We sell parts to hobby shops and small robot builders, and they keep asking for a stronger standard-size position servo. They want it for steering crawlers and boats and for the joints of small arms. We'd make 200,000 a year and sell on price, so cost matters a lot. It needs 3.14 N m at stall on 7.2 V (the 30 kg cm class), 1.05 N m as a working load, and 60 degrees in 0.17 s unloaded. Travel is 270 degrees, commanded by 500 to 2,500 microsecond pulses. It must run on 4.8 to 7.2 V and take about 10 W at the working load. Expect moves and holds of a few seconds with rests between, a pull of up to 125 N on a 25 mm horn, and users who jam it.

It has to fit what people already own: a 41 x 21 mm cut-out with a lead relief 9 mm wide and 5 mm deep at the output end, and M4 screws on a 48.6 x 10 mm pattern. Horns have the 25-tooth, 5.9 mm spline and an M3 screw. The lead needs the usual three-way 2.54 mm plug and at least 280 mm of length. Keep it within 30 mm below the mounting face, 50 mm overall to the tip of the output, and 65 g. Slack at the horn should stay under 1 degree. It will meet splashes and dust, but we won't claim a rating. Owners should be able to replace a worn drive with a screwdriver.

We have our own moulding, turning, gear cutting, pressing, heat treatment and assembly lines. Our regular suppliers do castings, powder metal parts, profiles, rubber, springs, electronics, motors and standard hardware.

---

**What the horn asks of the case**

The hard case is a stall on a 25 mm horn: 3.14 N m and 125 N sideways on the spline. The working load is a third of that. The cut-out allows a body of 40 x 20.5 mm, with 0.5 mm clear at each end and 0.25 mm at each side. Motor, gears and position sensor must all fit that plan.

**Four reductions in a 20 mm width**

A brushed motor is the cheap choice. A brushless one needs three-phase drive and rotor sensing. I take a 15.5 x 20 mm can with 1.65 ohm. Behind 0.11 ohm of lead and bridge it stalls at 7.2 / 1.76 = 4.1 A and gives 14 mN m. A can 4 mm longer would run cooler, but would put the base 30.9 mm below the ears, past the 30 mm limit.

The motor turns at 18,500 rpm in the servo. For 0.17 s per 60 degrees the ratio must be near 312:1. Three stages would need 6.8:1 each. With a ten-tooth, module 0.5 pinion the last wheel would then be 34 mm across. Five stages, at 93% each, would leave 14 mN m x 312 x 0.70 = 3.06 N m, which is too little. Four stages leave 75%, or 3.3 N m.

The stages are 11:49, 11:49, 8:37 and 10:34, which makes 312:1. The output wheel is 17.7 mm across and uses nearly the whole inside width.

**Three axes in a row**

Separate shafts for every gear would not fit the length. Two compound gears share a centre pin, a third turns on a pin directly above the motor, and the output stands 11.1 mm from the centre pin. The two intermediate centres are 9.1 mm apart.

The end pin has to stand above the spinning motor pinion. A tower on the deck carries it, and wheel 2 is a hollow drum that reaches down over the tower. This lets the motor sit under the gears.

**Teeth and pins at stall**

The last mesh carries 3,140 / 8.5 = 369 N. Over a 3.4 mm face at module 0.5 that is 217 MPa before the tooth form factor, and about 540 MPa with a factor of 2.5. Brass would yield, so the last mesh is hardened steel. The first mesh sees only 14 / 1.65 = 8.5 N, and a brass motor pinion is enough.

Gear 3 pushes on the centre pin with 369 N from the output and about 134 N from its own wheel, both in the same direction. With the foot clamped and the tip propped just inside its bush once its play is taken up, the moment is about 760 N mm. The 1.98 mm shank has a section modulus of 0.76 mm³, so it sees 1,000 MPa. A plain 1.48 mm pin would see 2.4 times as much. The pin therefore has a thin tip for the bush, a thicker shank and a 4 mm foot, in hardened bearing steel.

Pinions 1, 2 and 3 are hobbed and pressed into separate wheels, because a hob cannot run out against a larger wheel. The output gear is metal injection moulded in stainless 420. One shot gives the wheel, the fine spline and the sensor's socket; it is then tapped, hardened and ground on its journals.

**Bearings that let the cover come off**

Two ball bearings carry the output, 6 x 12 x 3 mm below and 6 x 13 x 3.5 mm above. Their outer rings are pressed into the frame and the cover, and the 5.99 mm journals slide in their bores. The upper one comes away with the cover, and the gears lift out.

At stall the upper bearing takes 0.53 x 393 N from the mesh and 125 x 18.6 / 12.8 = 182 N from the horn, together about 390 N at worst. At the working load it sees 130 N. With the horn's pull reversed, the lower one takes 0.47 x 393 + 125 x 5.8 / 12.8, or about 241 N at stall. The cold motor's 3.3 N m adds 5% to both stall loads, which makes 410 and 253 N. Bearings of 6 x 10 x 2.5 mm have a static rating of about 220 N and would be overloaded in both places. The chosen ones have about 440 N above and 290 N below. Makers' ratings differ, so the order asks for at least 415 and 255 N. The larger bearings cost more, raise the boss by 1 mm and set the potentiometer 0.5 mm lower.

**A case that carries heat away**

At 1.05 N m the motor draws about 1.35 A and loses 1.35² x 1.65 = 3 W in its winding. An all-plastic case would hold that in. An all-aluminium one would turn roughly 14 g of mouldings into 25 g and bring the servo to 69 g, over the limit, with much machining.

So the middle is an aluminium shell with a 0.8 mm wall, cut from drawn tube, and the frame and both covers are moulded in PBT with 30% glass. At this volume the moulds pay, and they form the bearing seats, sockets and ears in one step. They ask for draft, thin even walls and core pins corrected on first articles, since the seats set the gear centres.

A window in the frame bares the can to the shell. Silicone of 2 W/m K fills it, about 1.9 mm thick on average over 9.6 x 13 mm, so 3 W costs about 23 K.

**Knowing and holding the angle**

A 5 kilohm potentiometer with 330 degrees of travel sits under the output and covers the 270. A magnetic encoder would outlast it, at a higher price. Four ribs in the output gear's socket grip its blade, so the joint adds no slack. There is no brake; motor current and gear friction hold the load.

The controller cuts the drive to a third after 3 s at full drive without movement, and stops it while a thermistor beside the motor is over 70 C.

**Keeping splashes out**

An O-ring seals the shaft, rectangular rings seal both ends of the shell, and small O-rings seal the four case screws. The screws clamp the frame between the covers, while the shell has 0.05 mm of room at each end and rests on the rings. A rubber grommet grips the lead. It stands 3.3 mm out of the case, inside the bracket's relief.

**Wires and assembly**

The 320 mm lead, two motor wires and three sensor wires are soldered to a board in the bottom cover. The inner wires have slack, so the cover can lie beside the case.

The lower bearing and both pins are pressed into the frame. The motor goes in from below and is screwed from above, then the shell slides on. Gears 1 and 2, the output gear and gear 3 follow; gear 3 goes last because its wheel overlaps both neighbours. The top cover, potentiometer, filler, bottom cover and case screws finish it. For service, four screws free the cover and the gears. The motor stays bonded to the shell. To let owners change it too, the filler must be one that doesn't stick, with the same 2 W/m K, and the motor's wires need a plug, which takes some money and room on the board.

**Check against the brief**

- Stall torque, 3.14 N m: 3.3 N m by calculation when cold, to be measured: it falls short if the gears pass less than 3.14 / (0.014 x 312) = 72%. Missed with a hot winding, where 3.4 A gives about 2.7 N m. A motor 3.14 / 2.7 = 1.16 times as strong would mend that, but cold it would draw 4.8 A and overload pinion 3's press fit.
- Working load, 1.05 N m: the motor has the torque; temperature over a real duty is to be tested.
- Speed: 0.17 s for 60 degrees by calculation, with no margin and without the start from rest, so not yet shown. If it measures slower, it needs a faster motor.
- Travel and pulses: 270 degrees within the sensor's 330, met. There is no mechanical stop, so the sensor must turn freely past its 330, or a forced horn breaks it. The controller's program for the pulses isn't shown and is to be tested.
- Supply: 9.7 W at the working load, met. Running at 4.8 V is to be tested. The 4.1 A stall exceeds the plug's steady 3.5 A, but not its 5 A for seconds.
- 125 N on the horn: not settled. At a cold stall the upper bearing takes 410 N of its 440, and the lower one 253 N of its 290. If the gears pass 78%, these become 422 and 261 N, over the 415 and 255 N ordered, so the order must ask for more.
- Cut-out, holes, spline, horn screw and plug: met, with a 40 x 20.5 mm body, holes at 48.6 x 10 mm, 25 teeth on 5.9 mm, M3 and 2.54 mm. Lead: 320 mm for 280, met.
- Height: 26.9 mm of 30 below the ears and 46.3 mm of 50 overall, met.
- Mass: 58 g of 65, met.
- Slack: estimated at 0.7 degrees, to be tested. If the output's seats in frame and cover both lie at the far edges of their 0.115 and 0.13 mm zones, they add about 0.12 x tan 21° / 8.5 = 0.0054 rad, or 0.3 degrees, and the slack reaches the limit of 1. Those zones must shrink.
- Splashes and dust: to be tested.
- Jamming: to be tested. It depends on the electronic cut-out; the case alone cannot shed stall heat.
- Replacing a worn drive with a screwdriver: met for the gears, missed for the motor, which is soldered and bonded in.
- Cost: not costed. The price per servo has to be worked out before release.

Two more weak spots need tests. Pinion 3's press fit holds an estimated 1.18 N m at its loosest, against 1.03 at the cold stall of 3.3 N m. The centre pin's stress assumes a rigid foot, and its plastic socket will give a little. It also leaves out the notch at the 0.2 mm foot radius, about 1.7 times, or 1,700 MPa; yield and fatigue there must be calculated first.

The model that follows still has the bonded motor. These steps hold up its release:

1. Ask the buyer: is 3.14 N m from a cold motor enough? One 1.16 times as strong would put about 475 N on the upper bearing, over its rating.
2. Make the motor removable.
3. Shrink the zones of the output's seats, and order bearings rated for at least 425 and 265 N.
4. Calculate the centre pin's foot, and work out the price.

design.py (build123d, millimetres) builds the pieces and their assembly, and ends with product, the parts list, where each made piece names the folder of its shop programs. Its other words: bodies: what moves as one, the first standing still; joins: how the copies of a body hold; joints: a tree, each at 0 in the pose drawn; couples: gears, screws, belts and cables; cables: drawn only; order: each copy with the way it comes from, and how far; show: about six seconds of the product at work; in_place: wound, tied or threaded where it sits; yearly: how many are made in a year; spec: the ratings, loads, sizes and flows of such a product; drives: what moves each axis; tools: tool points with their payload; tolerances: datums, sizes and fits that matter, by piece. Part 1 of 2:

FILE: design.py
"""Standard-size digital servo, 30 kg cm: brushed motor, four spur stages, potentiometer feedback."""
import math
from collections import namedtuple

from build123d import *


# ---- Case. Heights are from the floor; the frame and both covers share that origin.
case_l, case_w, case_r = 40, 20.5, 1.5
taper = 0.6                                 # draft of the mouldings
shut_off = 3                                # lean of the faces along which a mould's halves shut on each other
inner_r, rib_r = 0.6, 0.5                   # inside corners of the frame and the bottom cover: wall to floor, and at rim and ribs
base_z = 1                                  # underside of the bottom cover beside its pad
shell_z, shell_top = 7, 26.5                # the covers' faces toward the shell
seam = 0.05                                 # at each end of the shell: the screws clamp the frame, the gaskets hold the shell
shell_h = shell_top - shell_z - 2 * seam
shell_wall, shell_chamfer = 0.8, 0.1
spigot_play = 0.1                           # a side, between the shell and the rims inside it
spigot_l = case_l - 2 * (shell_wall + spigot_play)
spigot_w = case_w - 2 * (shell_wall + spigot_play)
spigot_r = 0.9
lead_in = 0.3
screw_dx, screw_dy = 35.2, 15.5             # pattern of the four case screws
screw_d, screw_l, screw_thread_l = 1.8, 30, 8
screw_head_d, screw_head_h, screw_flange_d = 3.2, 1.5, 3.8
screw_hole, screw_pilot = 2.1, 1.5
gasket_w, gasket_h, gasket_r = 0.35, 0.8, 0.05
gasket_groove_w, gasket_groove_h = 0.54, 0.58

# ---- Gear axes, in a row along the case
output_x = -10.1
last_centres, centres = 11.1, 9.1
centre_x = output_x + last_centres
motor_x = centre_x + centres                # the end pin stands over the motor

# ---- Gears: involute teeth
backlash = 0.015                            # off each gear's tooth; more off the two pinions whose meshes have the least play in their seats
Gear = namedtuple("Gear", "teeth module shift tip_d pressure_angle backlash", defaults=[20, backlash])
motor_teeth = Gear(11, 0.3, 0.45, 4.1, backlash=0.04)
wheel_1 = Gear(49, 0.3, -0.1, 15.2)
pinion_1 = Gear(11, 0.3, 0.55, 4.15)        # its roots stand 0.44 over its bore
wheel_2 = Gear(49, 0.3, -0.2, 15.2)
pinion_2 = Gear(8, 0.4, 0.5, 4.25)
wheel_3 = Gear(37, 0.4, -0.24, 15.4)
pinion_3 = Gear(10, 0.5, 0.42, 6.3, backlash=0.025)
output_teeth = Gear(34, 0.5, -0.21, 17.7)   # passes inside the gasket's seat in the cover
spline = Gear(25, 0.22, 0.65, 5.9, 30)      # 25T servo horn spline
pin_bore = 1.5                              # of gear 2 and of the bushes
centre_bore = 2                             # of gears 1 and 3, reamed
pin_play, end_pin_play = 0.02, 0.05         # with the backlash, these leave 0.7 degrees of lost motion at the output
pin_d, shank_d, end_pin_d = pin_bore - pin_play, centre_bore - pin_play, pin_bore - end_pin_play
end_float = 0.1                             # each stack of gears has three times this
press_1, press_2, press_3 = 0.025, 0.025, 0.03  # each pinion's stub is this much larger than its wheel's bore
edge_break, bore_chamfer = 0.1, 0.15

wheel_1_z, wheel_1_t, wheel_1_bore = 27.2, 0.8, 3.5
pinion_1_h = 3.2
wheel_2_z, wheel_2_t, wheel_2_bore = 28.8, 1.2, 3.5
drum_d, drum_h, drum_r = 11, 4.1, 0.3
drum_bore, drum_depth = 9, 2.6
thrust_h = 0.5                              # pinion 2 stands this far into the drum, and keeps it off the gate on the frame's tower
pinion_2_z, pinion_2_stub = wheel_2_z + drum_depth - thrust_h, drum_h - drum_depth + thrust_h
train_top = 36.2
pinion_2_h = train_top - pinion_2_z
wheel_3_t, wheel_3_bore = 1.8, 5
wheel_3_z = train_top - wheel_3_t
pinion_3_z = wheel_1_z + pinion_1_h + end_float
pinion_3_h = train_top - pinion_3_z
motor_pinion_z, motor_pinion_h, motor_pinion_bore = 25.8, 2.4, 1.45

# ---- Output gear; its own heights are from the lower journal's end
output_z = 24
bearing_id, collar_d, collar_r = 6, 6.5, 0.5
journal_d = bearing_id - 0.01               # g6: both journals slide into their bearings by hand
lower_journal_h = 2.9
output_wheel_z, output_wheel_t = 6.5, 3.4
collar_top = 12.3
journal_top = 17.4
output_h, spline_h, spline_chamfer, spline_runout = 22.3, 4.6, 0.4, 0.7
recess_d, recess_depth, recess_r = 13.4, 1.4, 0.5  # under the wheel
horn_thread, horn_thread_depth = 3, 6       # M3 horn screw
horn_tap_drill, horn_hole_depth, horn_countersink = 2.5, 8, 3.7
core_d, core_z = 2.2, 5.5                   # the shaft is cored on under the thread
sensor_play, sensor_slot_depth = 0.1, 3     # the potentiometer's blade slides in its socket
sensor_rib_r, sensor_rib_dx, sensor_rib_z, sensor_grip = 0.2, 1.7, 1.5, 0.08  # four ribs bite into its flats and take up its backlash, for a push of 30 N

# ---- Bearings, pins, bushes, seals
Bearing = namedtuple("Bearing", "od width inner_od outer_id")
lower_bearing = Bearing(12, 3, 7.8, 10.4)   # MR126, open: 253 N at a cold stall
upper_bearing = Bearing(13, 3.5, 8, 11.2)   # 686, open: 410 N at a cold stall
bearing_cage_sink = 0.4
bearing_relief_d, bearing_relief, bearing_float = 10.2, 0.2, 0.15
lower_bearing_z = output_z + lower_journal_h - lower_bearing.width
upper_bearing_z = output_z + collar_top + bearing_float
pin_top, centre_pin_l, end_pin_l, pin_chamfer = 38.1, 13.2, 9, 0.15
foot_d, foot_socket, foot_top = 4, 3.97, wheel_1_z - end_float  # knurled foot of the centre pin
foot_r, neck_r, neck_top = 0.2, 1, train_top + end_float  # radii at the two ends of its shank
pin_socket, bearing_press = end_pin_d - 0.015, 0.02  # light press fits; pin and bearings are also shut in at both ends
bush_d, bush_h, bush_socket = 3.5, 2.1, 3.47
bush_z = train_top + end_float
seal_id, seal_cord = 5.8, 0.8
seal_bore, seal_room, seal_mouth, seal_lead = 7.3, 1.05, 8.8, 0.2  # its gland, which the upper bearing closes
screw_seal_id, screw_seal_cord, screw_seal_bore, screw_seal_room = 1.8, 0.5, 2.6, 0.65  # squeezed on the screw's plain shank

# ---- Top cover
ear_z, ear_t, ear_span, ear_w, ear_r = 26.9, 2.9, 54.2, 18.6, 2
ear_hole, ear_hole_dx, ear_hole_dy, ear_slot = 4.5, 48.6, 10, 2.6  # standard servo mounting pattern
ear_slot_r, edge_r = 0.2, 0.15              # blends on the ears and their ribs
ear_rib_t, ear_rib_h, ear_rib_flat, ear_rib_l, ear_rib_toe = 1.3, 2, 1.3, 5.8, 0.6
shoulder_z, shoulder_low_z, shoulder_knee_x, shoulder_blend, shoulder_r = 38.2, 36.2, 1, 60, 0.5
crown_z, crown_r, crown_end_x, crown_slope, crown_corner, crown_edge = 39.6, 8.5, 14.2, 16, 0.4, 0.25
boss_top, boss_d, boss_rim_h, boss_cone_d, boss_dish_d, boss_dish = 41.5, 15.2, 1.5, 12.8, 12.2, 0.3
boss_ring_d, shaft_hole = 8, 6.4
boss_notch_w, boss_notch_l = 0.7, 1.2
label_x, label_l, label_w, label_r, label_t, label_sink, label_gap = 7.2, 10.4, 15.8, 0.3, 0.15, 0.2, 0.15
roof_t, cover_play = 1.1, 0.05
cover_post_r, cover_pilot_top = 1.8, 34.4
gear_play = 0.15
bearing_boss_d, bush_boss_d, rib_t = 15.8, 5.8, 1

# ---- Frame
deck_z, deck_top, rim_top, rim_t, rim_post_r = 24.4, 26.2, 27.8, 1.1, 1.9
skirt_t, screw_channel_r, skirt_r = 1, 1.25, 0.8
pin_boss_d, pin_boss_top = 7.4, 27
lower_boss_d, pot_wall = 14, 1.1            # round the lower bearing, above and below the deck
tower_d, tower_room_top = 8.2, 28.45        # carries the end pin over the motor pinion
deck_hole = 2                               # for the case screws; 2.1 leaves too thin a wall to fill
motor_screw_dy, motor_screw_hole = 12.2, 1.8
bulkhead_t = 1.15
board_rib_x, board_rib_y = -10.8, 7.1       # keep the board down by its bare edges
window_w, window_top = 10, 22.4             # lays the motor's can open to the shell
filler_w, filler_z, filler_h = 9.6, 8.8, 13

# ---- Bottom cover
pad_l, pad_w, pad_slope = 32.2, 20.2, 35
lip_top, lip_t, floor_t, base_post_r, base_room_r = 8.2, 0.9, 1.1, 2.8, 0.7
screw_seat_z, screw_counterbore, base_hole = 2.8, 3.9, 2
rest_x, rest_y, rest_t = -12.9, 6.3, 1.2    # ribs that the board lies on
key_y, key_w, key_play = 7.3, 0.9, 0.1      # two of them rise into notches in its edges
notch_w, notch_z = 5.6, 2.6                 # sill of the grommet's notch, which widens upward

# ---- Motor, potentiometer, board
motor_d, motor_l, motor_cap_l, motor_edge_r = 15.5, 20, 2, 0.4
motor_nose_d, motor_nose_h, motor_tail_d, motor_tail_h, motor_shaft_d = 5, 1.2, 5, 1, 1.5
motor_thread, motor_thread_depth, motor_screw_l, motor_play = 1.6, 3, 4, 0.04
motor_tab_dy, motor_tab_w, motor_tab_t, motor_tab_l = 10, 1.5, 0.3, 2
pot_w, pot_h, pot_nose_d, pot_nose_h, pot_play = 11, 4.5, 6, 1, 0.05
pot_z, pot_nip = 22.5, 0.1                    # its front face; its back stands proud of the pocket, so the screw's flange clamps it
pot_shaft_d, pot_blade_t, pot_blade_z, pot_shaft_h = 3, 1.5, 1.2, 4.2
pot_tab_x, pot_tab_pitch, pot_tab_w, pot_tab_t, pot_tab_l = -4.2, 2.5, 1, 0.3, 2
pot_screw_x, pot_boss_d, pot_screw_l = output_x + 7.6, 4.2, 5
pot_screw_d, pot_screw_pilot, pot_screw_flange = 2, 1.6, 5.5
board_x0, board_x1, board_w, board_t, board_post_r = -17.8, 1.9, 16.2, 1, 2.6
board_z, board_play = lip_top, 0.15
wire_hole, lead_hole = 0.8, 1               # for the thin inner wires, and for the lead's stranded 22 AWG cores
lead_pads = [(-12.2, y) for y in (-2.2, 0, 2.2)]      # signal, plus, ground
motor_pads = [(-0.7, y) for y in (-3.4, 3.4)]
pot_pads = [(-15.6, y) for y in (-2.2, 0, 2.2)]       # ground, wiper, reference

# ---- Lead, grommet and plug
wire_d, lead_z = 1.4, 4.2
motor_wire_d, pot_wire_d = 0.9, 0.7
motor_loop_x, pot_loop_x = -5.5, -7.2       # where their slack turns back
grommet_flange_w, grommet_flange_t, grommet_lap, grommet_squeeze = 7.6, 0.9, 0.7, 0.35
lead_grip, lead_web = 0.2, 0.5              # the grommet's passage is this much under each core
grommet_nose_w, grommet_nose_h, grommet_nose_l, grommet_nose_taper = 6.4, 3.8, 2.4, 8
coil_at, coil_turn, coil_r, coil_core_r, coil_pitch = Vector(-36.7, -0.9, 10.7), -27, 10, 2.2, 1.5
plug_at, plug_turn, plug_lean = Vector(-25.1, -4.5, 32.5), -18, -11
plug_w, plug_t, plug_l, plug_pitch, plug_chamfer = 7.9, 2.6, 14.3, 2.54, 0.5  # JR servo plug
plug_collar_l, plug_collar = 4.6, 0.4
plug_cavity, plug_mouth, plug_nose = 1.7, 1.1, 0.8
plug_window_z, plug_window_l, plug_latch_l, plug_slit = 8.4, 2, 3, 0.4
plug_slit_end = 1
contact_w, contact_l, contact_wall = 1.6, 11.5, 0.2

screw_places = [(sx * screw_dx / 2, sy * screw_dy / 2) for sx in (-1, 1) for sy in (-1, 1)]
motor_screw_places = [(motor_x, s * motor_screw_dy / 2) for s in (-1, 1)]
ON_FLOOR = (Align.CENTER, Align.CENTER, Align.MIN)
HANGING = (Align.CENTER, Align.CENTER, Align.MAX)


def level(z):
    return Plane.XY.offset(z)


def tan(degrees):
    return math.tan(math.radians(degrees))


def polar(r, angle):
    return r * math.cos(angle), r * math.sin(angle)


def section(points):
    """Half section (radius, height) of a round piece."""
    with BuildSketch(Plane.XZ) as half:
        with BuildLine():
            Polyline(points, close=True)
        make_face()
    return half.sketch


def drafted(plan, height, angle=taper):
    """A prism from a level outline, up or down, that narrows by angle as it goes."""
    with BuildPart() as prism:
        extrude(plan, amount=abs(height), dir=(0, 0, height))
        start = Plane((0, 0, plan.bounding_box().min.Z), z_dir=(0, 0, height))
        draft(prism.faces().filter_by(Axis.Z, reverse=True), start, angle)
    return prism.part


def hollow(plan, height):
    """A drafted room whose far end is rounded into its walls."""
    with BuildPart() as room:
        add(drafted(plan, height))
        fillet(room.edges().group_by(Axis.Z)[-1 if height > 0 else 0], inner_r)
    return room.part


def bay(z, length, width, post_r, corner_r=0.4, squarer=0):
    """A rectangle whose corners give way to the four case screws, post_r from each."""
    post = 8
    with BuildSketch(level(z)) as plan:
        Rectangle(length, width)
        with GridLocations(screw_dx + post - 2 * post_r, screw_dy + post - 2 * post_r, 2, 2):
            RectangleRounded(post, post, post_r - squarer, mode=Mode.SUBTRACT)
        if corner_r:
            on_side = lambda v: abs(abs(v.X) - length / 2) < 1e-6 or abs(abs(v.Y) - width / 2) < 1e-6
            fillet(plan.vertices().filter_by(on_side), corner_r)
    return plan.sketch


def spigot(z, grow=0):
    """Outline of the rims that enter the shell, grown by so much a side."""
    with BuildSketch(level(z)) as plan:
        RectangleRounded(spigot_l + 2 * grow, spigot_w + 2 * grow, spigot_r + grow)
    return plan.sketch


def crown(z, inset=0):
    """Outline of the raised top of the cover at height z: round about the output, square at the motor end."""
    grow = (crown_z - z) * tan(crown_slope) - inset
    r, end = crown_r + grow, crown_end_x + grow
    with BuildSketch(level(z)) as plan:
        with BuildLine():
            Polyline((output_x, -r), (end, -r), (end, r), (output_x, r))
            ThreePointArc((output_x, r), (output_x - r, 0), (output_x, -r))
        make_face()
        fillet(plan.vertices().group_by(Axis.X)[-1], crown_corner + grow + inset)
    return plan.sketch


def under_shoulder(drop=0):
    """Side view of all that lies under the cover's shoulder, which falls toward the motor end."""
    x = case_l / 2 + 1
    fall = (shoulder_z - shoulder_low_z) / (case_l / 2 - shoulder_knee_x)
    top = shoulder_z - drop
    with BuildSketch(Plane.XZ) as side:
        Polygon((-x, 0), (x, 0), (x, top - fall * (x - shoulder_knee_x)), (shoulder_knee_x, top), (-x, top), align=None)
        fillet(side.vertices().filter_by(lambda v: abs(v.X - shoulder_knee_x) < 1e-6), shoulder_blend)
    return side.sketch


def tooth_gaps(gear, z=0):
    """The gaps between a gear's teeth; one tooth points along +x."""
    m, angle = gear.module, math.radians(gear.pressure_angle)
    pitch_r = m * gear.teeth / 2
    base_r, root_r, outer_r = pitch_r * math.cos(angle), pitch_r - m * (1.25 - gear.shift), gear.tip_d / 2 + m / 10
    thickness = m * (math.pi / 2 + 2 * gear.shift * math.tan(angle)) - gear.backlash
    involute = lambda a: math.tan(a) - a

    def flank(r, side):
        tooth = thickness / (2 * pitch_r) + involute(angle) - involute(math.acos(min(base_r / r, 1)))
        return polar(r, side * (math.pi / gear.teeth - tooth))

    foot_r = root_r + m / 5
    start_r = max(base_r, foot_r)
    with BuildSketch() as gap:
        with BuildLine():
            ThreePointArc(flank(foot_r, -1), (root_r, 0), flank(foot_r, 1))
            for side in (-1, 1):
                if start_r > foot_r:
                    Line(flank(foot_r, side), flank(start_r, side))
                ThreePointArc(flank(start_r, side), flank((start_r + outer_r) / 2, side), flank(outer_r, side))
            ThreePointArc(flank(outer_r, -1), (outer_r, 0), flank(outer_r, 1))
        make_face()
    with BuildSketch(level(z)) as gaps:
        with PolarLocations(0, gear.teeth, start_angle=180 / gear.teeth):
            add(gap.sketch)
    return gaps.sketch


# ---------------------------------------------------------------- Case
def ears():
    """Both mounting ears, with slotted holes and a rib each."""
    ear_top, wall_x = ear_z + ear_t, case_l / 2
    side = [(wall_x + ear_rib_l, ear_top), (wall_x + ear_rib_l, ear_top + ear_rib_toe), (wall_x + ear_rib_flat, ear_top + ear_rib_h)]
    with BuildPart() as rib:
        with BuildSketch(Plane.XZ):
            Polygon(*side, *[(-x, z) for x, z in reversed(side)], align=None)
        extrude(amount=ear_rib_t / 2, both=True)
        fillet(rib.edges().filter_by(lambda e: e.center().Z > ear_top + edge_break), edge_r)
    with BuildPart() as plate:
        with BuildSketch(level(ear_z)) as plan:
            RectangleRounded(ear_span, ear_w, ear_r)
            with GridLocations(ear_hole_dx, ear_hole_dy, 2, 2):
                Circle(ear_hole / 2, mode=Mode.SUBTRACT)
            with GridLocations(ear_span, ear_hole_dy, 2, 2):
                Rectangle(ear_hole, ear_slot, mode=Mode.SUBTRACT)
            fillet(plan.vertices().filter_by(lambda v: abs(abs(abs(v.Y) - ear_hole_dy / 2) - ear_slot / 2) < 1e-6), ear_slot_r)
        extrude(amount=ear_t)
        fillet(plate.edges().group_by(Axis.Z)[-1], edge_r)
        add(rib.part)
    return plate.part


def make_top_cover():
    roof_z = bush_z + bush_h
    boss_z = upper_bearing_z
    pocket_top, seat_r = upper_bearing_z + upper_bearing.width, (upper_bearing.od - bearing_press) / 2
    inner_l, inner_w = spigot_l + 2 * cover_play, spigot_w + 2 * cover_play
    with BuildPart() as room:               # the gear room
        add(drafted(bay(rim_top, inner_l, inner_w, cover_post_r), shoulder_z - rim_top))
        extrude(under_shoulder(roof_t), amount=case_w, both=True, mode=Mode.INTERSECT)
        extrude(crown(wheel_3_z, inset=roof_t + 0.3), amount=roof_z - wheel_3_z, taper=crown_slope)
        extrude(spigot(shell_top, cover_play), amount=rim_top - shell_top)
        extrude(spigot(shell_top, gasket_groove_w), amount=gasket_groove_h)
        # The two screw posts beside the output wheel give way to it
        with BuildSketch(level(rim_top)), Locations((output_x, 0)):
            Circle(output_teeth.tip_d / 2 + gear_play + 0.02)
        extrude(amount=output_z + output_wheel_z + output_wheel_t + 0.3 - rim_top, taper=0.5)
        # Bosses for the bearing and the two bushes, tied by ribs
        with BuildSketch(level(roof_z)):
            with Locations((output_x, 0)):
                Circle(bearing_boss_d / 2)
            with Locations((centre_x, 0)):
                Circle(bush_boss_d / 2)
                Rectangle(rib_t, case_w)
                Rectangle(2 * centres, rib_t)
                Rectangle(bush_boss_d, bush_d, align=(Align.MAX, Align.CENTER))  # fills the narrow gap to the bearing's boss
            with Locations((motor_x + bush_boss_d / 2, 0)):
                SlotCenterToCenter(bush_boss_d, bush_boss_d)
        extrude(amount=boss_z - roof_z, mode=Mode.SUBTRACT)
    with BuildPart() as cover:
        with BuildSketch(level(ear_z)) as walls:
            RectangleRounded(case_l, case_w, case_r)
        extrude(amount=crown_z - ear_z, taper=taper)
        extrude(under_shoulder(), amount=case_w, both=True, mode=Mode.INTERSECT)
        fillet(cover.edges().filter_by(lambda e: e.bounding_box().min.Z > wheel_3_z and e.bounding_box().size.Y < case_w - 1), shoulder_r)
        extrude(walls.sketch, amount=shell_top - ear_z)
        extrude(crown(shoulder_low_z), amount=crown_z - shoulder_low_z, taper=crown_slope)
        fillet(cover.edges().group_by(Axis.Z)[-1], crown_edge)
        with BuildSketch(level(crown_z)), Locations((label_x, 0)):
            RectangleRounded(label_l + 2 * label_gap, label_w + 2 * label_gap, label_r + label_gap)
        extrude(amount=-label_sink, mode=Mode.SUBTRACT)
        add(ears())
        # Boss round the shaft: a conical ring with four notches and a small ring inside it
        dish_z = boss_top - boss_dish
        with BuildSketch(Plane.XZ.shift_origin((output_x, 0, 0))) as boss:
            Polygon((0, crown_z), (boss_d / 2, crown_z), (boss_d / 2, crown_z + boss_rim_h), (boss_cone_d / 2, boss_top), (boss_dish_d / 2, boss_top),
                    (boss_dish_d / 2, dish_z), (boss_ring_d / 2, dish_z), (boss_ring_d / 2, boss_top), (0, boss_top), align=None)
            fillet(boss.vertices().filter_by(lambda v: v.X > 0 and v.Y > crown_z), edge_break)
        revolve(axis=Axis((output_x, 0, 0), (0, 0, 1)))
        with BuildSketch(level(dish_z)), Locations((output_x, 0)), PolarLocations(boss_dish_d / 2 + boss_notch_l / 4, 4):
            Rectangle(boss_notch_l, boss_notch_w)
        extrude(amount=boss_dish, mode=Mode.SUBTRACT)
        add(room.part, mode=Mode.SUBTRACT)
        # Bearing pocket, whose floor only the outer ring reaches; seal gland and shaft hole
        seal_top = pocket_top + seal_room
        with BuildSketch(Plane.XZ.shift_origin((output_x, 0, 0))):
            Polygon((0, boss_z), (seat_r + lead_in, boss_z), (seat_r, boss_z + lead_in), (seat_r, pocket_top),
                    (seal_mouth / 2, pocket_top), (seal_bore / 2, pocket_top + seal_lead), (seal_bore / 2, seal_top),
                    (shaft_hole / 2, seal_top), (shaft_hole / 2, boss_top), (0, boss_top), align=None)
        revolve(axis=Axis((output_x, 0, 0), (0, 0, 1)), mode=Mode.SUBTRACT)
        with Locations(Plane((0, 0, boss_z), x_dir=(1, 0, 0), z_dir=(0, 0, -1))), Locations((centre_x, 0), (motor_x, 0)):
            CounterSinkHole(bush_socket / 2, bush_socket / 2 + edge_break, roof_z - boss_z, 90)
        with Locations(Plane((0, 0, rim_top), x_dir=(1, 0, 0), z_dir=(0, 0, -1))), Locations(*screw_places):
            CounterSinkHole(screw_pilot / 2, screw_hole / 2, cover_pilot_top - rim_top, 60)
    return cover.part


def make_frame():
    skirt_h = deck_z - lip_top
    board_top = board_z + board_t + board_play
    pocket_w, pot_back = pot_w + 2 * pot_play, pot_z - pot_h + pot_nip
    tower_top = pinion_2_z - 2 * end_float
    rib_w = (spigot_w - skirt_t) / 2 - board_rib_y
    with BuildPart() as tower:
        with BuildSketch(level(deck_top)), Locations((motor_x, 0)):
            Circle(tower_d / 2)
        extrude(amount=tower_top - deck_top, taper=1)
        with BuildSketch(level(deck_top)), Locations((centre_x, 0)):
            Circle(wheel_1.tip_d / 2 + gear_play)
        extrude(amount=pinion_2_z - deck_top, taper=-taper, mode=Mode.SUBTRACT)
    with BuildPart() as pot_block:          # takes the potentiometer's pocket and its screw
        extrude(spigot(deck_z, -edge_break), amount=deck_top - deck_z)
        with BuildSketch(level(deck_z)):
            with Locations((output_x, 0)):
                RectangleRounded(pocket_w + 2 * pot_wall, pocket_w + 2 * pot_wall, pot_wall)
            with Locations((pot_screw_x, 0)):
                Circle(pot_boss_d / 2)
                Rectangle(centre_x - pot_screw_x, rib_t, align=(Align.MIN, Align.CENTER))
        extrude(amount=pot_back - deck_z, taper=taper)
        fillet(pot_block.faces().filter_by(Axis.Z).sort_by(Axis.Z)[1].inner_wires()[0].edges(), rib_r)
    with BuildPart() as can_room:           # over the window, the skirt's radius gives way to the motor's edge
        with Locations((motor_x, 0, deck_z)):
            Cylinder(motor_d / 2 + motor_play, skirt_h, align=HANGING)
        fillet(can_room.edges().group_by(Axis.Z)[-1], motor_edge_r)
    with BuildPart() as frame:
        # Deck with its rim
        extrude(spigot(deck_z), amount=rim_top - deck_z, taper=taper)
        chamfer(frame.edges().group_by(Axis.Z)[-1], edge_break)
        extrude(bay(rim_top, spigot_l - 2 * rim_t, spigot_w - 2 * rim_t, rim_post_r, 0.8, squarer=0.5), amount=deck_top - rim_top, mode=Mode.SUBTRACT)
        fillet(frame.faces().filter_by(Axis.Z).sort_by(Axis.Z)[1].edges(), rib_r)
        with Locations((output_x, 0, deck_top)):
            Cylinder(lower_boss_d / 2, lower_bearing_z + lower_bearing.width - deck_top, align=ON_FLOOR)
        with Locations((centre_x, 0, deck_top)):
            Cylinder(pin_boss_d / 2, pin_boss_top - deck_top, align=ON_FLOOR)
        add(tower.part)
        # Skirt inside the shell, with a channel for each case screw
        add(drafted(bay(deck_z, spigot_l, spigot_w, screw_channel_r, 0), -skirt_h))
        add(hollow(bay(lip_top, spigot_l - 2 * skirt_t, spigot_w - 2 * skirt_t, screw_channel_r + skirt_t, skirt_r, squarer=0.4), skirt_h), mode=Mode.SUBTRACT)
        with BuildSketch(level(window_top)), Locations((spigot_l / 2, 0)):
            Rectangle(4 * skirt_t, window_w)
        extrude(amount=lip_top - window_top, taper=-taper, mode=Mode.SUBTRACT)
        add(can_room.part, mode=Mode.SUBTRACT)
        # Bulkhead and two ribs, which keep the board down
        with BuildSketch(level(deck_z)), Locations((centre_x, 0)):
            Rectangle(bulkhead_t, spigot_w - skirt_t)
        extrude(amount=board_top - deck_z, taper=taper)
        fillet(frame.edges(Select.NEW).filter_by(lambda e: e.center().Z > board_top + edge_break), rib_r)
        with BuildSketch(level(deck_z)), Locations((board_rib_x, 0)), GridLocations(0, 2 * board_rib_y + rib_w, 1, 2):
            Rectangle(bulkhead_t, rib_w)
        extrude(amount=board_top - deck_z, taper=taper)
        # Square pocket for the potentiometer, and the hole for its screw
        add(pot_block.part)
        with BuildSketch(level(pot_z)), Locations((output_x, 0)):
            Rectangle(pocket_w, pocket_w)
        extrude(amount=-pot_h, taper=-taper, mode=Mode.SUBTRACT)
        with Locations(Plane((pot_screw_x, 0, pot_back), z_dir=(0, 0, -1))):
            CounterSinkHole(pot_screw_pilot / 2, pot_screw_d / 2, pot_screw_l + 0.7, 60)
        # Bearing pocket, and under it the hole that centres the potentiometer
        seat_top, seat_r = lower_bearing_z + lower_bearing.width, (lower_bearing.od - bearing_press) / 2
        with BuildSketch(Plane.XZ.shift_origin((output_x, 0, 0))):
            Polygon((0, pot_z), (pot_nose_d / 2 + pot_play + lead_in, pot_z), (pot_nose_d / 2 + pot_play, pot_z + lead_in),
                    (pot_nose_d / 2 + pot_play, lower_bearing_z - bearing_relief), (bearing_relief_d / 2, lower_bearing_z - bearing_relief),
                    (bearing_relief_d / 2, lower_bearing_z), (seat_r, lower_bearing_z), (seat_r, seat_top - lead_in),
                    (seat_r + lead_in, seat_top), (0, seat_top), align=None)
        revolve(axis=Axis((output_x, 0, 0), (0, 0, 1)), mode=Mode.SUBTRACT)
        add(motor_room(), mode=Mode.SUBTRACT)
        # Pin sockets and screw holes
        for x, top, socket, length in ((centre_x, pin_boss_top, foot_socket, centre_pin_l), (motor_x, tower_top, pin_socket, end_pin_l)):
            with Locations((x, 0, top)):
                CounterSinkHole(socket / 2, socket / 2 + edge_break, top - pin_top + length, 90)
        with Locations(level(deck_z)):
            with Locations(*screw_places):
                Cylinder(deck_hole / 2, rim_top - deck_z, align=ON_FLOOR, mode=Mode.SUBTRACT)
            with Locations(*motor_screw_places):
                Cylinder(motor_screw_hole / 2, deck_top - deck_z, align=ON_FLOOR, mode=Mode.SUBTRACT)
    return frame.part


def motor_room():
    """Seat of the motor's nose in the deck, and above it the room of its pinion, open toward wheel 1."""
    r = motor_nose_d / 2 + motor_play
    with BuildPart() as room:
        with BuildSketch(Plane.XZ.shift_origin((motor_x, 0, 0))):
            Polygon((0, deck_z), (r + lead_in, deck_z), (r, deck_z + lead_in), (r, deck_top),
                    (r - (tower_room_top - deck_top) * tan(3), tower_room_top), (0, tower_room_top), align=None)
        revolve(axis=Axis((motor_x, 0, 0), (0, 0, 1)))
    return room.part


def make_shell():
    with BuildPart() as shell:
        with BuildSketch():
            RectangleRounded(case_l, case_w, case_r)
            RectangleRounded(case_l - 2 * shell_wall, case_w - 2 * shell_wall, case_r - shell_wall, mode=Mode.SUBTRACT)
        extrude(amount=shell_h)
        for end in (0, -1):
            chamfer(shell.faces().sort_by(Axis.Z)[end].outer_wire().edges(), shell_chamfer)
    return shell.part


def make_bottom_cover():
    floor_z = base_z + floor_t
    room_l, room_w = spigot_l - 2 * lip_t, spigot_w - 2 * lip_t
    with BuildSketch() as key_plan:         # enters a notch of the board
        RectangleRounded(rib_t, key_w, lead_in)
    key = drafted(key_plan.sketch, board_t - edge_break, 3)
    with BuildSketch(level(lip_top)) as well:  # between the screw posts
        RectangleRounded(screw_dx - 2 * base_post_r, room_w, base_room_r)
    with BuildPart() as cover:
        with BuildSketch(level(shell_z)):
            RectangleRounded(case_l, case_w, case_r)
        extrude(amount=base_z - shell_z)
        draft(cover.faces().filter_by(Axis.Z, reverse=True), level(shell_z), -taper)
        # The pad that it stands on
        with BuildSketch(level(base_z)):
            Rectangle(pad_l, pad_w)
        extrude(amount=-base_z, taper=pad_slope)
        # Lip that enters the shell, with the gasket's groove round it
        groove_z = shell_z - gasket_groove_h
        extrude(spigot(groove_z, gasket_groove_w), amount=gasket_groove_h, mode=Mode.SUBTRACT)
        extrude(spigot(groove_z), amount=lip_top - groove_z)
        chamfer(cover.edges().group_by(Axis.Z)[-1], edge_break)
        # Room, deeper over the pad, with four ribs under the board
        add(hollow(bay(lip_top, room_l, room_w, base_post_r, base_room_r, squarer=0.15), floor_z - lip_top), mode=Mode.SUBTRACT)
        add(hollow(well.sketch, floor_t - lip_top), mode=Mode.SUBTRACT)
        rest_w = (room_w + lip_t) / 2 - rest_y
        with BuildSketch(level(floor_t)), Locations((rest_x, 0), (centre_x, 0)), GridLocations(0, 2 * rest_y + rest_w, 1, 2):
            Rectangle(rest_t, rest_w)
        extrude(amount=board_z - floor_t, taper=taper)
        with Locations((rest_x, 0, board_z)), GridLocations(0, 2 * key_y + key_w, 1, 2):
            add(key)
        with BuildSketch(level(notch_z)), Locations((-spigot_l / 2, 0)):
            Rectangle(4 * lip_t, notch_w)
        extrude(amount=lip_top - notch_z, taper=-shut_off, mode=Mode.SUBTRACT)
        # Screw holes, with a seat 0.6 wide for the flange and a bore for the O-ring
        with Locations(*screw_places):
            Cylinder(screw_counterbore / 2, screw_seat_z, align=ON_FLOOR, mode=Mode.SUBTRACT)
            Cylinder(screw_seal_bore / 2, screw_seat_z + screw_seal_room, align=ON_FLOOR, mode=Mode.SUBTRACT)
            Cylinder(base_hole / 2, lip_top, align=ON_FLOOR, mode=Mode.SUBTRACT)
    return cover.part


def make_label():
    with BuildPart() as label:
        with BuildSketch():
            RectangleRounded(label_l, label_w, label_r)
        extrude(amount=label_t)
    return label.part


def make_heat_filler():
    """Bridges the motor's can and the shell, in the frame's window. Origin: on the motor's axis."""
    with BuildPart() as filler:
        Box(case_l / 2 - shell_wall - motor_x, filler_w, filler_h, align=(Align.MIN, Align.CENTER, Align.MIN))
        Cylinder(motor_d / 2, filler_h, align=ON_FLOOR, mode=Mode.SUBTRACT)
    return filler.part


def make_grommet():
    """Fills the bottom cover's notch. Origin: where the lead passes the outside of the wall."""
    wall = (case_l - spigot_l) / 2 + lip_t
    low, groove, top = notch_z - lead_z, shell_z - gasket_groove_h - lead_z, lip_top - lead_z
    step = (case_l - spigot_l) / 2
    with BuildPart() as grommet:
        with BuildSketch(Plane.XZ):
            Polygon((0, low - grommet_squeeze), (wall, low - grommet_squeeze), (wall, top), (step, top), (step, groove), (0, groove), align=None)
        extrude(amount=notch_w / 2 + grommet_squeeze, both=True)
        draft(grommet.faces().filter_by(Axis.Y), level(low), -shut_off)
        for x, foot in ((-grommet_flange_t, low - grommet_lap), (wall, low)):  # the inner flange stays above the floor's radius
            with BuildSketch(Plane.YZ.offset(x)), Locations((0, foot)):
                RectangleRounded(grommet_flange_w, shell_z - lead_z - foot, 0.5, align=(Align.CENTER, Align.MIN))
            extrude(amount=grommet_flange_t)
        with BuildSketch(Plane.YZ.offset(-grommet_flange_t)):
            RectangleRounded(grommet_nose_w, grommet_nose_h, 1.4)
        extrude(amount=-grommet_nose_l, taper=grommet_nose_taper)
        extrude(lead_section(), amount=case_l, both=True, mode=Mode.SUBTRACT)
    return grommet.part


def lead_section():
    with BuildSketch(Plane.YZ) as ribbon:
        with GridLocations(wire_d, 0, 3, 1):
            Circle((wire_d - lead_grip) / 2)
        Rectangle(2 * wire_d, lead_web)
    return ribbon.sketch


# ---------------------------------------------------------------- Gear train
def cut_spline(blank):
    """The spline's grooves run out toward the journal."""
    foot, r = output_h - spline_h, spline.tip_d / 2
    with BuildPart() as grooves:
        extrude(tooth_gaps(spline, foot), amount=spline_h)
        with Locations((0, 0, foot)):
            Cone(r + 0.05, r - 0.4, spline_runout, align=ON_FLOOR, mode=Mode.SUBTRACT)
    with BuildPart() as shaft:
        add(blank)
        add(grooves.part, mode=Mode.SUBTRACT)
    return shaft.part


def sensor_socket(z, grow=0):
    """Section of the potentiometer's flatted shaft, with play."""
    with BuildSketch(level(z)) as socket:
        Circle((pot_shaft_d + 2 * sensor_play + grow) / 2)
        Rectangle(2 * pot_shaft_d, pot_blade_t + sensor_play + grow, mode=Mode.INTERSECT)
    return socket.sketch


def output_hollows():
    """The recess under the wheel and the socket for the potentiometer."""
    floor = output_wheel_z + recess_depth
    with BuildPart() as hollows:
        revolve(section([(collar_d / 2, output_wheel_z), (recess_d / 2, output_wheel_z), (recess_d / 2, floor), (collar_d / 2, floor)]), axis=Axis.Z)
        fillet(hollows.edges().group_by(Axis.Z)[-1].filter_by(GeomType.CIRCLE), recess_r)
        extrude(sensor_socket(0), amount=sensor_slot_depth)
        loft([sensor_socket(0, grow=2 * lead_in), sensor_socket(lead_in)])
        with Locations((0, 0, sensor_rib_z)), GridLocations(sensor_rib_dx, pot_blade_t - sensor_grip + 2 * sensor_rib_r, 2, 2):
            Cylinder(sensor_rib_r, sensor_slot_depth, align=ON_FLOOR, mode=Mode.SUBTRACT)
            Cone(sensor_rib_r / 2, sensor_rib_r, 2 * lead_in, align=HANGING, mode=Mode.SUBTRACT)
    return hollows.part


def make_output_gear():
    journal, collar, tip = journal_d / 2, collar_d / 2, output_teeth.tip_d / 2
    wheel_top, spline_r, chamfer_w = output_wheel_z + output_wheel_t, spline.tip_d / 2, 2 * edge_break
    thread_z, hole_z = output_h - horn_thread_depth, output_h - horn_hole_depth
    with BuildPart() as blank:
        revolve(section([
            (0, 0), (journal - lead_in, 0), (journal, lead_in), (journal, lower_journal_h), (collar, lower_journal_h), (collar, output_wheel_z),
            (tip, output_wheel_z), (tip, wheel_top - chamfer_w), (tip - chamfer_w, wheel_top),
            (collar, wheel_top), (collar, collar_top), (journal, collar_top), (journal, journal_top), (spline_r, output_h - spline_h),
            (spline_r, output_h - spline_chamfer), (spline_r - spline_chamfer, output_h), (0, output_h)]), axis=Axis.Z)
        fillet(blank.edges().filter_by(GeomType.CIRCLE).filter_by(lambda e: abs(e.radius - collar) + abs(e.arc_center.Z - wheel_top) < 1e-6), collar_r)
    with BuildPart() as gear:
        add(cut_spline(blank.part))
        add(output_hollows(), mode=Mode.SUBTRACT)
        extrude(tooth_gaps(output_teeth, output_wheel_z), amount=output_wheel_t, mode=Mode.SUBTRACT)
        # Tapped hole for the horn screw
        revolve(section([
            (0, output_h), (horn_countersink / 2, output_h), (horn_thread / 2, output_h - (horn_countersink - horn_thread) / 2), (horn_thread / 2, thread_z),
            (horn_tap_drill / 2, thread_z), (horn_tap_drill / 2, hole_z), (core_d / 2, hole_z), (core_d / 2, core_z), (0, core_z)]), axis=Axis.Z, mode=Mode.SUBTRACT)
    return gear.part


def flat_wheel(teeth, thickness, bore):
    """Its pinion is pressed in from +z."""
    with BuildPart() as wheel:
        Cylinder(teeth.tip_d / 2, thickness, align=ON_FLOOR)
        with Locations((0, 0, thickness)):
            CounterSinkHole(bore / 2, bore / 2 + edge_break, thickness, 90)
        extrude(tooth_gaps(teeth), amount=thickness, mode=Mode.SUBTRACT)
    return wheel.part


def make_wheel_1():
    return flat_wheel(wheel_1, wheel_1_t, wheel_1_bore)


def make_wheel_2():
    """A drum that reaches down over the frame's tower to its toothed flange."""
    drum, tip, bore = drum_d / 2, wheel_2.tip_d / 2, wheel_2_bore / 2
    with BuildPart() as wheel:
        revolve(section([
            (drum_bore / 2, 0), (tip, 0), (tip, wheel_2_t), (drum, wheel_2_t), (drum, drum_h - 2 * edge_break), (drum - 2 * edge_break, drum_h),
            (bore + edge_break, drum_h), (bore, drum_h - edge_break), (bore, drum_depth), (drum_bore / 2, drum_depth)]), axis=Axis.Z)
        fillet(wheel.edges().filter_by(GeomType.CIRCLE).filter_by(lambda e: abs(e.radius - drum) + abs(e.arc_center.Z - wheel_2_t) < 1e-6), drum_r)
        extrude(tooth_gaps(wheel_2), amount=wheel_2_t, mode=Mode.SUBTRACT)
    return wheel.part


def make_wheel_3():
    return flat_wheel(wheel_3, wheel_3_t, wheel_3_bore)


def stub_pinion(teeth, height, stub_d, stub_h, bore_d):
    """The teeth run on through a stub of smaller diameter, which is pressed into the wheel. Origin: the stub's end."""
    tip, stub, bore = teeth.tip_d / 2, stub_d / 2, bore_d / 2
    with BuildPart() as pinion:
        revolve(section([
            (bore, bore_chamfer), (bore + bore_chamfer, 0), (stub - edge_break, 0), (stub, edge_break), (stub, stub_h), (tip, stub_h),
            (tip, height - edge_break), (tip - edge_break, height), (bore, height)]), axis=Axis.Z)
        extrude(tooth_gaps(teeth), amount=height, mode=Mode.SUBTRACT)
    return pinion.part


def make_pinion_1():
    return stub_pinion(pinion_1, pinion_1_h, wheel_1_bore + press_1, wheel_1_t, centre_bore)


def make_pinion_2():
    return stub_pinion(pinion_2, pinion_2_h, wheel_2_bore + press_2, pinion_2_stub, pin_bore)


def make_pinion_3():
    return stub_pinion(pinion_3, pinion_3_h, wheel_3_bore + press_3, wheel_3_t, centre_bore)


def make_motor_pinion():
    with BuildPart() as pinion:
        Cylinder(motor_teeth.tip_d / 2, motor_pinion_h, align=ON_FLOOR)
        chamfer(pinion.edges().group_by(Axis.Z)[-1], edge_break)
        Hole(motor_pinion_bore / 2)
        extrude(tooth_gaps(motor_teeth), amount=motor_pinion_h, mode=Mode.SUBTRACT)
    return pinion.part


def neck_length():
    """Of the centre pin's radius from tip to shank."""
    return math.sqrt(neck_r ** 2 - (neck_r - (shank_d - pin_d) / 2) ** 2)


def make_centre_pin():
    """Takes 500 N from gear 3 at stall (1000 MPa; 330 at the working load): a tip for the bush, a shank for the gears, a wide foot for the frame. Origin: its top."""
    tip, shank, foot, c = pin_d / 2, shank_d / 2, foot_d / 2, pin_chamfer
    neck_z, foot_z = neck_top - pin_top, foot_top - pin_top
    with BuildPart() as pin:
        with BuildSketch(Plane.XZ):
            with BuildLine():
                Polyline((shank + foot_r, foot_z), (foot, foot_z), (foot, c - centre_pin_l), (foot - c, -centre_pin_l), (0, -centre_pin_l),
                         (0, 0), (tip - c, 0), (tip, -c), (tip, neck_z))
                TangentArc((tip, neck_z), (shank, neck_z - neck_length()), tangent=(0, -1))
                Line((shank, neck_z - neck_length()), (shank, foot_z + foot_r))
                TangentArc((shank, foot_z + foot_r), (shank + foot_r, foot_z), tangent=(0, -1))
            make_face()
        revolve(axis=Axis.Z)
    return pin.part


def make_end_pin():
    """Origin: its top."""
    with BuildPart() as pin:
        Cylinder(end_pin_d / 2, end_pin_l, align=HANGING)
        chamfer(pin.edges().filter_by(GeomType.CIRCLE), pin_chamfer)
    return pin.part


def make_pin_bush():
    """Knurled outside, to grip in the cover. Origin: the face toward the gear, where the pin enters."""
    with BuildPart() as bush:
        Cylinder(bush_d / 2, bush_h, align=ON_FLOOR)
        chamfer(bush.edges().group_by(Axis.Z)[-1], 2 * edge_break)
        with Locations(Plane((0, 0, 0), z_dir=(0, 0, -1))):
            CounterSinkHole(pin_bore / 2, pin_bore / 2 + bore_chamfer, bush_h, 90)
    return bush.part


def board_outline():
    with BuildSketch() as outline:
        add(bay(0, -2 * board_x0, board_w, board_post_r, squarer=0.4))
        split(bisect_by=Plane.YZ.offset(board_x1), keep=Keep.BOTTOM)
        fillet(outline.vertices().group_by(Axis.X)[-1], 0.5)
        with Locations((rest_x, 0)), GridLocations(0, 2 * (key_y - 2 * key_play + key_w), 1, 2):
            RectangleRounded(rib_t + 2 * key_play, 2 * key_w, 0.5, mode=Mode.SUBTRACT)
    return outline.sketch


def make_board():
    with BuildPart() as board:
        extrude(board_outline(), amount=board_t)
        with Locations(*lead_pads):
            Hole(lead_hole / 2)
        with Locations(*motor_pads, *pot_pads):
            Hole(wire_hole / 2)
    return board.part


# ---------------------------------------------------------------- Bought parts
def make_motor():
    """Origin: the middle of the front face."""
    with BuildPart() as motor:
        Cylinder(motor_d / 2, motor_l, align=HANGING)
        fillet(motor.edges().filter_by(GeomType.CIRCLE), motor_edge_r)
        Cylinder(motor_nose_d / 2, motor_nose_h, align=ON_FLOOR)
        with Locations((0, 0, -motor_l)):
            Cylinder(motor_tail_d / 2, motor_tail_h, align=HANGING)
            with GridLocations(0, motor_tab_dy, 1, 2):
                Box(motor_tab_w, motor_tab_t, motor_tab_l, align=HANGING)
        with GridLocations(0, motor_screw_dy, 1, 2):
            Cylinder(motor_thread / 2, motor_thread_depth, align=HANGING, mode=Mode.SUBTRACT)
        revolve(rotor_section(0.02, motor_nose_h), axis=Axis.Z, mode=Mode.SUBTRACT)
    return motor.part


def rotor_section(play, top):
    shaft, armature = motor_shaft_d / 2 + play, motor_d / 3 + 10 * play
    front, back = -motor_thread_depth - 1 + play, motor_cap_l - motor_l - play
    return section([(0, -motor_l - play), (shaft, -motor_l - play), (shaft, back), (armature, back), (armature, front), (shaft, front), (shaft, top), (0, top)])


def make_motor_rotor():
    with BuildPart() as rotor:
        revolve(rotor_section(0, motor_pinion_z + motor_pinion_h - deck_z), axis=Axis.Z)
        chamfer(rotor.edges().group_by(Axis.Z)[-1], 2 * edge_break)
    return rotor.part


def make_potentiometer():
    """Origin: the middle of the front face."""
    with BuildPart() as pot:
        with BuildSketch():
            RectangleRounded(pot_w, pot_w, 0.6)
        extrude(amount=-pot_h)
        Cylinder(pot_nose_d / 2, pot_nose_h, align=ON_FLOOR)
        with Locations((pot_tab_x, 0, -pot_h)), GridLocations(0, pot_tab_pitch, 1, 3):
            Box(pot_tab_t, pot_tab_w, pot_tab_l, align=HANGING)
        revolve(wiper_section(0.03, pot_nose_h), axis=Axis.Z, mode=Mode.SUBTRACT)
    return pot.part


def wiper_section(play, top):
    shaft, disc = pot_shaft_d / 2 + play, pot_w / 3 + play
    front, back = -pot_h / 3 + play, -2 * pot_h / 3 - play
    return section([(0, back), (disc, back), (disc, front), (shaft, front), (shaft, top), (0, top)])


def make_potentiometer_shaft():
    with BuildPart() as shaft:
        revolve(wiper_section(0, pot_shaft_h), axis=Axis.Z)
        chamfer(shaft.edges().group_by(Axis.Z)[-1], lead_in)
        with Locations((0, 0, pot_blade_z)), GridLocations(0, pot_blade_t + pot_shaft_d, 1, 2):
            Box(pot_shaft_d, pot_shaft_d, pot_shaft_h, align=ON_FLOOR, mode=Mode.SUBTRACT)
    return shaft.part


def bearing_inner_ring(bearing):
    with BuildPart() as ring:
        Cylinder(bearing.inner_od / 2, bearing.width, align=ON_FLOOR)
        Hole(bearing_id / 2)
        chamfer(ring.edges().filter_by(GeomType.CIRCLE), edge_break)
    return ring.part


def bearing_outer_ring(bearing):
    """With its balls and cage, as one band"""
    cage, land, outer, sink = bearing.inner_od / 2 + 0.02, bearing.outer_id / 2, bearing.od / 2, bearing_cage_sink
    with BuildPart() as ring:
        revolve(section([(cage, sink), (land, sink), (land, 0), (outer, 0), (outer, bearing.width), (land, bearing.width),
                         (land, bearing.width - sink), (cage, bearing.width - sink)]), axis=Axis.Z)
        chamfer(ring.edges().filter_by(GeomType.CIRCLE).sort_by(SortBy.RADIUS)[-2:], edge_break)
    return ring.part

def make_lower_bearing_inner_ring():
    return bearing_inner_ring(lower_bearing)


def make_lower_bearing_outer_ring():
    return bearing_outer_ring(lower_bearing)


def make_upper_bearing_inner_ring():
    return bearing_inner_ring(upper_bearing)


def make_upper_bearing_outer_ring():
    return bearing_outer_ring(upper_bearing)


def pan_screw(d, length, head_d, head_h, point, flange_d=0):
    with BuildPart() as screw:
        Cylinder(head_d / 2, head_h, align=ON_FLOOR)
        fillet(screw.edges().group_by(Axis.Z)[-1], head_h / 2)
        if flange_d:
            Cylinder(flange_d / 2, head_h / 4, align=ON_FLOOR)
        Cylinder(d / 2, length, align=HANGING)
        chamfer(screw.edges().group_by(Axis.Z)[0], point)
        with BuildSketch(level(head_h)):
            Rectangle(head_d * 0.55, d / 4)
            Rectangle(d / 4, head_d * 0.55)
        extrude(amount=-head_h * 0.6, mode=Mode.SUBTRACT)
    return screw.part


def make_case_screw():
    return pan_screw(screw_d, screw_l, screw_head_d, screw_head_h, 0.6, screw_flange_d)


def make_motor_screw():
    return pan_screw(motor_thread, motor_screw_l, 3.2, 1.3, 0.2)


def make_potentiometer_screw():
    return pan_screw(pot_screw_d, pot_screw_l, 3.5, 1.6, 0.6, pot_screw_flange)


def o_ring(bore, cord):
    with BuildPart() as ring:
        Torus((bore + cord) / 2, cord / 2)
    return ring.part


def make_shaft_seal():
    return o_ring(seal_id, seal_cord)


def make_screw_seal():
    return o_ring(screw_seal_id, screw_seal_cord)


def make_case_gasket():
    """Stretched round a rim, between a cover and the end of the shell. Origin: its middle."""
    path = spigot(0, gasket_w / 2).wire()
    with BuildPart() as gasket:
        with BuildSketch(Plane(path @ 0, x_dir=(0, 0, 1), z_dir=path % 0)):
            RectangleRounded(gasket_h, gasket_w, gasket_r)
        sweep(path=path)
    return gasket.part


def make_plug_housing():
    """Origin: the end where the lead enters. The latch windows look along +x."""
    with BuildPart() as housing:
        with BuildSketch() as outline:
            Rectangle(plug_t, plug_w)
            chamfer(outline.vertices().group_by(Axis.X)[-1], plug_chamfer)
        extrude(amount=plug_l)
        chamfer(housing.edges().group_by(Axis.Z)[-1], 2 * edge_break)
        with Locations((-plug_collar / 2, 0)):
            Box(plug_t + plug_collar, plug_w + plug_collar, plug_collar_l, align=ON_FLOOR)
        with GridLocations(0, plug_pitch, 1, 3):
            Box(plug_cavity, plug_cavity, plug_l - plug_nose, align=ON_FLOOR, mode=Mode.SUBTRACT)
            Box(plug_mouth, plug_mouth, plug_l, align=ON_FLOOR, mode=Mode.SUBTRACT)
            with Locations((plug_t / 2, 0, plug_window_z)):
                Box(plug_t / 2, plug_cavity, plug_window_l, align=ON_FLOOR, mode=Mode.SUBTRACT)
        with Locations((plug_t / 2, 0, plug_window_z)), GridLocations(0, plug_pitch, 1, 2):
            Box(plug_t / 3, plug_pitch - plug_cavity + plug_slit, plug_window_l / 3, align=ON_FLOOR, mode=Mode.SUBTRACT)
            Box(plug_t / 3, plug_slit, plug_latch_l, align=HANGING, mode=Mode.SUBTRACT)
            with Locations((0, 0, -plug_latch_l)):
                Box(plug_t / 3, plug_slit_end, plug_slit, align=ON_FLOOR, mode=Mode.SUBTRACT)
    return housing.part


def make_plug_contact():
    """Crimp socket for a 0.64 mm square pin, with the lance that catches in the window. Origin: its mouth."""
    lance_z = plug_window_z + edge_break - (plug_l - plug_nose)
    with BuildPart() as contact:
        Box(contact_w, contact_w, contact_l, align=HANGING)
        Box(contact_w - 2 * contact_wall, contact_w - 2 * contact_wall, contact_l / 2, align=HANGING, mode=Mode.SUBTRACT)
        with BuildSketch(Plane.XZ):
            Polygon((contact_w / 2, lance_z), (plug_t / 2, lance_z), (plug_t / 2, lance_z + 0.6), (contact_w / 2, lance_z + 1.5), align=None)
        extrude(amount=contact_w / 4, both=True)
    return contact.part


# ---------------------------------------------------------------- Wiring
plug_place = Location(plug_at) * Rot(0, 0, plug_turn) * Rot(0, plug_lean, 0)
UP, DOWN, LEFT = Vector(0, 0, 1), Vector(0, 0, -1), Vector(-1, 0, 0)


def cable(d, finish, way):
    return {"d": d, "finish": finish, "through": [["case", list(Vector(at)), list(Vector(heading).normalized())] for at, heading in way]}


def lead_wire(k):
    """Core k (-1, 0, 1) of the 320 mm ribbon: out through the grommet, rolled up, and up through an ear to the plug."""
    along, across = Vector(1, 0, 0).rotate(Axis.Z, coil_turn), Vector(0, 1, 0).rotate(Axis.Z, coil_turn)
    plug = Plane(plug_place)
    pad_x, pad_y = lead_pads[k + 1]
    way = [((pad_x, pad_y, board_z), DOWN),
           ((pad_x - board_z + lead_z, k * wire_d, lead_z), LEFT),
           ((-case_l / 2 - grommet_flange_t - grommet_nose_l, k * wire_d, lead_z), LEFT),
           ((-30, -2.2 + k * wire_d, 1.6), (-1, -0.1, -0.3))]
    wound, sinking, behind = 35, 5, 12      # sixths of a turn: inward, through the roll's eye, and outward again behind it
    for i in range(wound + sinking + behind):
        r = max(coil_r - coil_pitch * i / 6, coil_core_r, coil_core_r + coil_pitch * (i + 1 - wound - sinking) / 6)
        angle, sunk = i * math.pi / 3, min(max(i - wound + 2, 0) / (sinking + 1), 1)
        outward, forward = along * -math.sin(angle) + DOWN * math.cos(angle), along * -math.cos(angle) + UP * math.sin(angle)
        way.append((coil_at + outward * r + across * (k + 3.2 * sunk) * wire_d, forward + across * (0.3 if 0 < sunk < 1 else 0)))
    ear = Vector(-ear_hole_dx / 2, -ear_hole_dy / 2, ear_z) + plug.y_dir * k * wire_d
    way += [(ear + Vector(-3, 6, -13.5), (1, -0.4, -0.1)), (ear + Vector(2, 3, -9), (0, -0.4, 1)), (ear, (-0.2, 0, 1)),
            (plug.from_local_coords((0, k * plug_pitch, 0)), plug.z_dir),
            (plug.from_local_coords((0, k * plug_pitch, plug_l - plug_nose - contact_l)), plug.z_dir)]
    return way


def motor_wire(k):
    """With a loop under the board, so that the bottom cover can lie beside the case."""
    (x, y), side = motor_pads[k], 2 * k - 1
    tab_y, tab_z = -side * motor_tab_dy / 2, deck_z - motor_l - motor_tab_l * 0.7
    z, r = tab_z + side * 0.6 * motor_wire_d, abs(y - tab_y) / 2
    return [((motor_x - motor_tab_w / 2, tab_y, tab_z), LEFT), ((centre_x, tab_y, z), LEFT), ((motor_loop_x, tab_y, z), LEFT),
            ((motor_loop_x - r, (y + tab_y) / 2, z), (0, side, 0)), ((motor_loop_x, y, z), -LEFT), ((x, y, board_z), UP)]


def pot_wire(k):
    """Folded once, so that the board can be drawn out of the case."""
    (x, y), tab_y = pot_pads[k], (k - 1) * pot_tab_pitch
    z, r = pot_z - pot_h - pot_tab_l * 0.7, 3.3 * pot_wire_d
    return [((output_x + pot_tab_x + pot_tab_t / 2, tab_y, z), -LEFT), ((pot_loop_x, tab_y, z), -LEFT), ((pot_loop_x + r, tab_y, z - r), DOWN),
            ((pot_loop_x, tab_y, z - 2 * r), LEFT), ((x + r, y, z - 2 * r), LEFT), ((x, y, z - 3 * r), DOWN), ((x, y, board_z + board_t), DOWN)]


if __name__ == "__main__":
    bush, gasket, screw_seal, contact = make_pin_bush(), make_case_gasket(), make_screw_seal(), make_plug_contact()
    case_screw, motor_screw = make_case_screw(), make_motor_screw()
    upside_down = Rot(180, 0, 0)
    assembly = Compound(children=[
        Location((0, 0, 0)) * make_frame(),  # Frame-1
        Location((0, 0, shell_z + seam)) * make_shell(),  # Shell-1
        Location((0, 0, 0)) * make_top_cover(),  # Top cover-1
        Location((0, 0, 0)) * make_bottom_cover(),  # Bottom cover-1
        Location((label_x, 0, crown_z - label_sink)) * make_label(),  # Label-1
        Location((-case_l / 2, 0, lead_z)) * make_grommet(),  # Grommet-1
        Location((0, 0, shell_top + (gasket_groove_h - seam) / 2)) * gasket,  # Case gasket-1
        Location((0, 0, shell_z - (gasket_groove_h - seam) / 2)) * gasket,  # Case gasket-2
        *[Location((x, y, screw_seat_z)) * upside_down * case_screw for x, y in screw_places],  # Case screw
        *[Location((x, y, screw_seat_z + screw_seal_room / 2)) * screw_seal for x, y in screw_places],  # Screw seal
        Location((output_x, 0, output_z)) * make_output_gear(),  # Output gear-1
        Location((output_x, 0, lower_bearing_z)) * make_lower_bearing_inner_ring(),  # Lower bearing inner ring-1
        Location((output_x, 0, lower_bearing_z)) * make_lower_bearing_outer_ring(),  # Lower bearing outer ring-1
        Location((output_x, 0, upper_bearing_z)) * make_upper_bearing_inner_ring(),  # Upper bearing inner ring-1
        Location((output_x, 0, upper_bearing_z)) * make_upper_bearing_outer_ring(),  # Upper bearing outer ring-1
        Location((output_x, 0, upper_bearing_z + upper_bearing.width + seal_room / 2)) * make_shaft_seal(),  # Shaft seal-1
        Location((centre_x, 0, pin_top)) * make_centre_pin(),  # Centre pin-1
        Location((motor_x, 0, pin_top)) * make_end_pin(),  # End pin-1
        *[Location((x, 0, bush_z)) * bush for x in (centre_x, motor_x)],  # Pin bush
        Location((centre_x, 0, train_top)) * upside_down * make_wheel_3(),  # Wheel 3-1
        Location((centre_x, 0, train_top), 180 / pinion_3.teeth) * upside_down * make_pinion_3(),  # Pinion 3-1
        Location((motor_x, 0, wheel_2_z)) * make_wheel_2(),  # Wheel 2-1
        Location((motor_x, 0, pinion_2_z), 180 / pinion_2.teeth) * make_pinion_2(),  # Pinion 2-1
        Location((centre_x, 0, wheel_1_z)) * make_wheel_1(),  # Wheel 1-1
        Location((centre_x, 0, wheel_1_z)) * make_pinion_1(),  # Pinion 1-1
        Location((motor_x, 0, motor_pinion_z)) * make_motor_pinion(),  # Motor pinion-1
        Location((motor_x, 0, deck_z)) * make_motor(),  # Motor-1
        Location((motor_x, 0, deck_z)) * make_motor_rotor(),  # Motor rotor-1
        *[Location((x, y, deck_top)) * motor_screw for x, y in motor_screw_places],  # Motor screw
        Location((motor_x, 0, filler_z)) * make_heat_filler(),  # Heat filler-1
        Location((output_x, 0, pot_z)) * make_potentiometer(),  # Potentiometer-1
        Location((output_x, 0, pot_z)) * make_potentiometer_shaft(),  # Potentiometer shaft-1
        Location((pot_screw_x, 0, pot_z - pot_h)) * upside_down * make_potentiometer_screw(),  # Potentiometer screw-1
        Location((0, 0, board_z)) * make_board(),  # Board-1
        plug_place * make_plug_housing(),  # Plug housing-1
        *[plug_place * Location((0, k * plug_pitch, plug_l - plug_nose)) * contact for k in (-1, 0, 1)],  # Plug contact
    ])

motor_name = "brushed DC motor 15.5 x 20 mm, rare-earth magnet, 7.2 V, 19000 rpm, 1.65 ohm, stall 4.4 A 14.9 mN m, knurled 1.5 mm shaft"
pot_name = "servo potentiometer 5k linear, 11 mm square, 330 deg, flatted 3 mm shaft"
lower_bearing_name = "ball bearing MR126 open 6 x 12 x 3, static rating at least 255 N"
upper_bearing_name = "ball bearing 686 open 6 x 13 x 3.5, static rating at least 415 N"
plug_name = "servo lead 320 mm, 22 AWG, with JR plug, 3 sockets at 2.54 mm, power supply 7.2 V 3.5 A (5 A for seconds) and signal"


def hinge(name, x, **more):
    return {"name": name, "type": "hinge", "on": "case", "moves": name, "at": [x, 0, deck_top], "axis": [0, 0, 1], **more}


def mesh(follows, drive, driving_teeth, following_teeth, between):
    return {"follows": follows, "drive": drive, "ratio": -driving_teeth.teeth / following_teeth.teeth, "between": between}


def from_above(*copies, travel=20):
    return {"put": list(copies), "from": [0, 0, 1], "travel": travel}


def from_below(*copies, travel=30):
    return {"put": list(copies), "from": [0, 0, -1], "travel": travel}


def seats(face, *places):
    """Moulded seats that set the gears' centres: each is (x, z) on its axis, and the zone that holds it. The face and the first two are the datums."""
    features = [{"at": [x, 0, z], "position": zone} for x, z, zone in places]
    return {"datums": [face, features[0]["at"], features[1]["at"]], "features": features}


def copies_of(piece, count):
    return [f"{piece}-{n + 1}" for n in range(count)]


product = {
    "name": "Digital servo, 30 kg cm, standard size",
    "yearly": 200000,
    "pieces": {
        "Frame": {"folder": "frame", "material": "PBT-GF30", "finish": "#1c1c1e plastic"},
        "Top cover": {"folder": "top_cover", "material": "PBT-GF30", "finish": "#2b2c30 plastic"},
        "Bottom cover": {"folder": "bottom_cover", "material": "PBT-GF30", "finish": "#2b2c30 plastic"},
        "Shell": {"folder": "shell", "material": "aluminium 6063-T6", "finish": "#dc3a2c anodised aluminium"},
        "Label": {"folder": "label", "material": "PET", "finish": "#f0603c plastic"},
        "Grommet": {"folder": "grommet", "material": "rubber NBR", "finish": "black rubber"},
        "Output gear": {"folder": "output_gear", "material": "stainless steel 420", "finish": "stainless steel"},
        "Wheel 1": {"folder": "wheel_1", "material": "alloy steel 42CrMo4", "finish": "steel"},
        "Wheel 2": {"folder": "wheel_2", "material": "alloy steel 42CrMo4", "finish": "steel"},
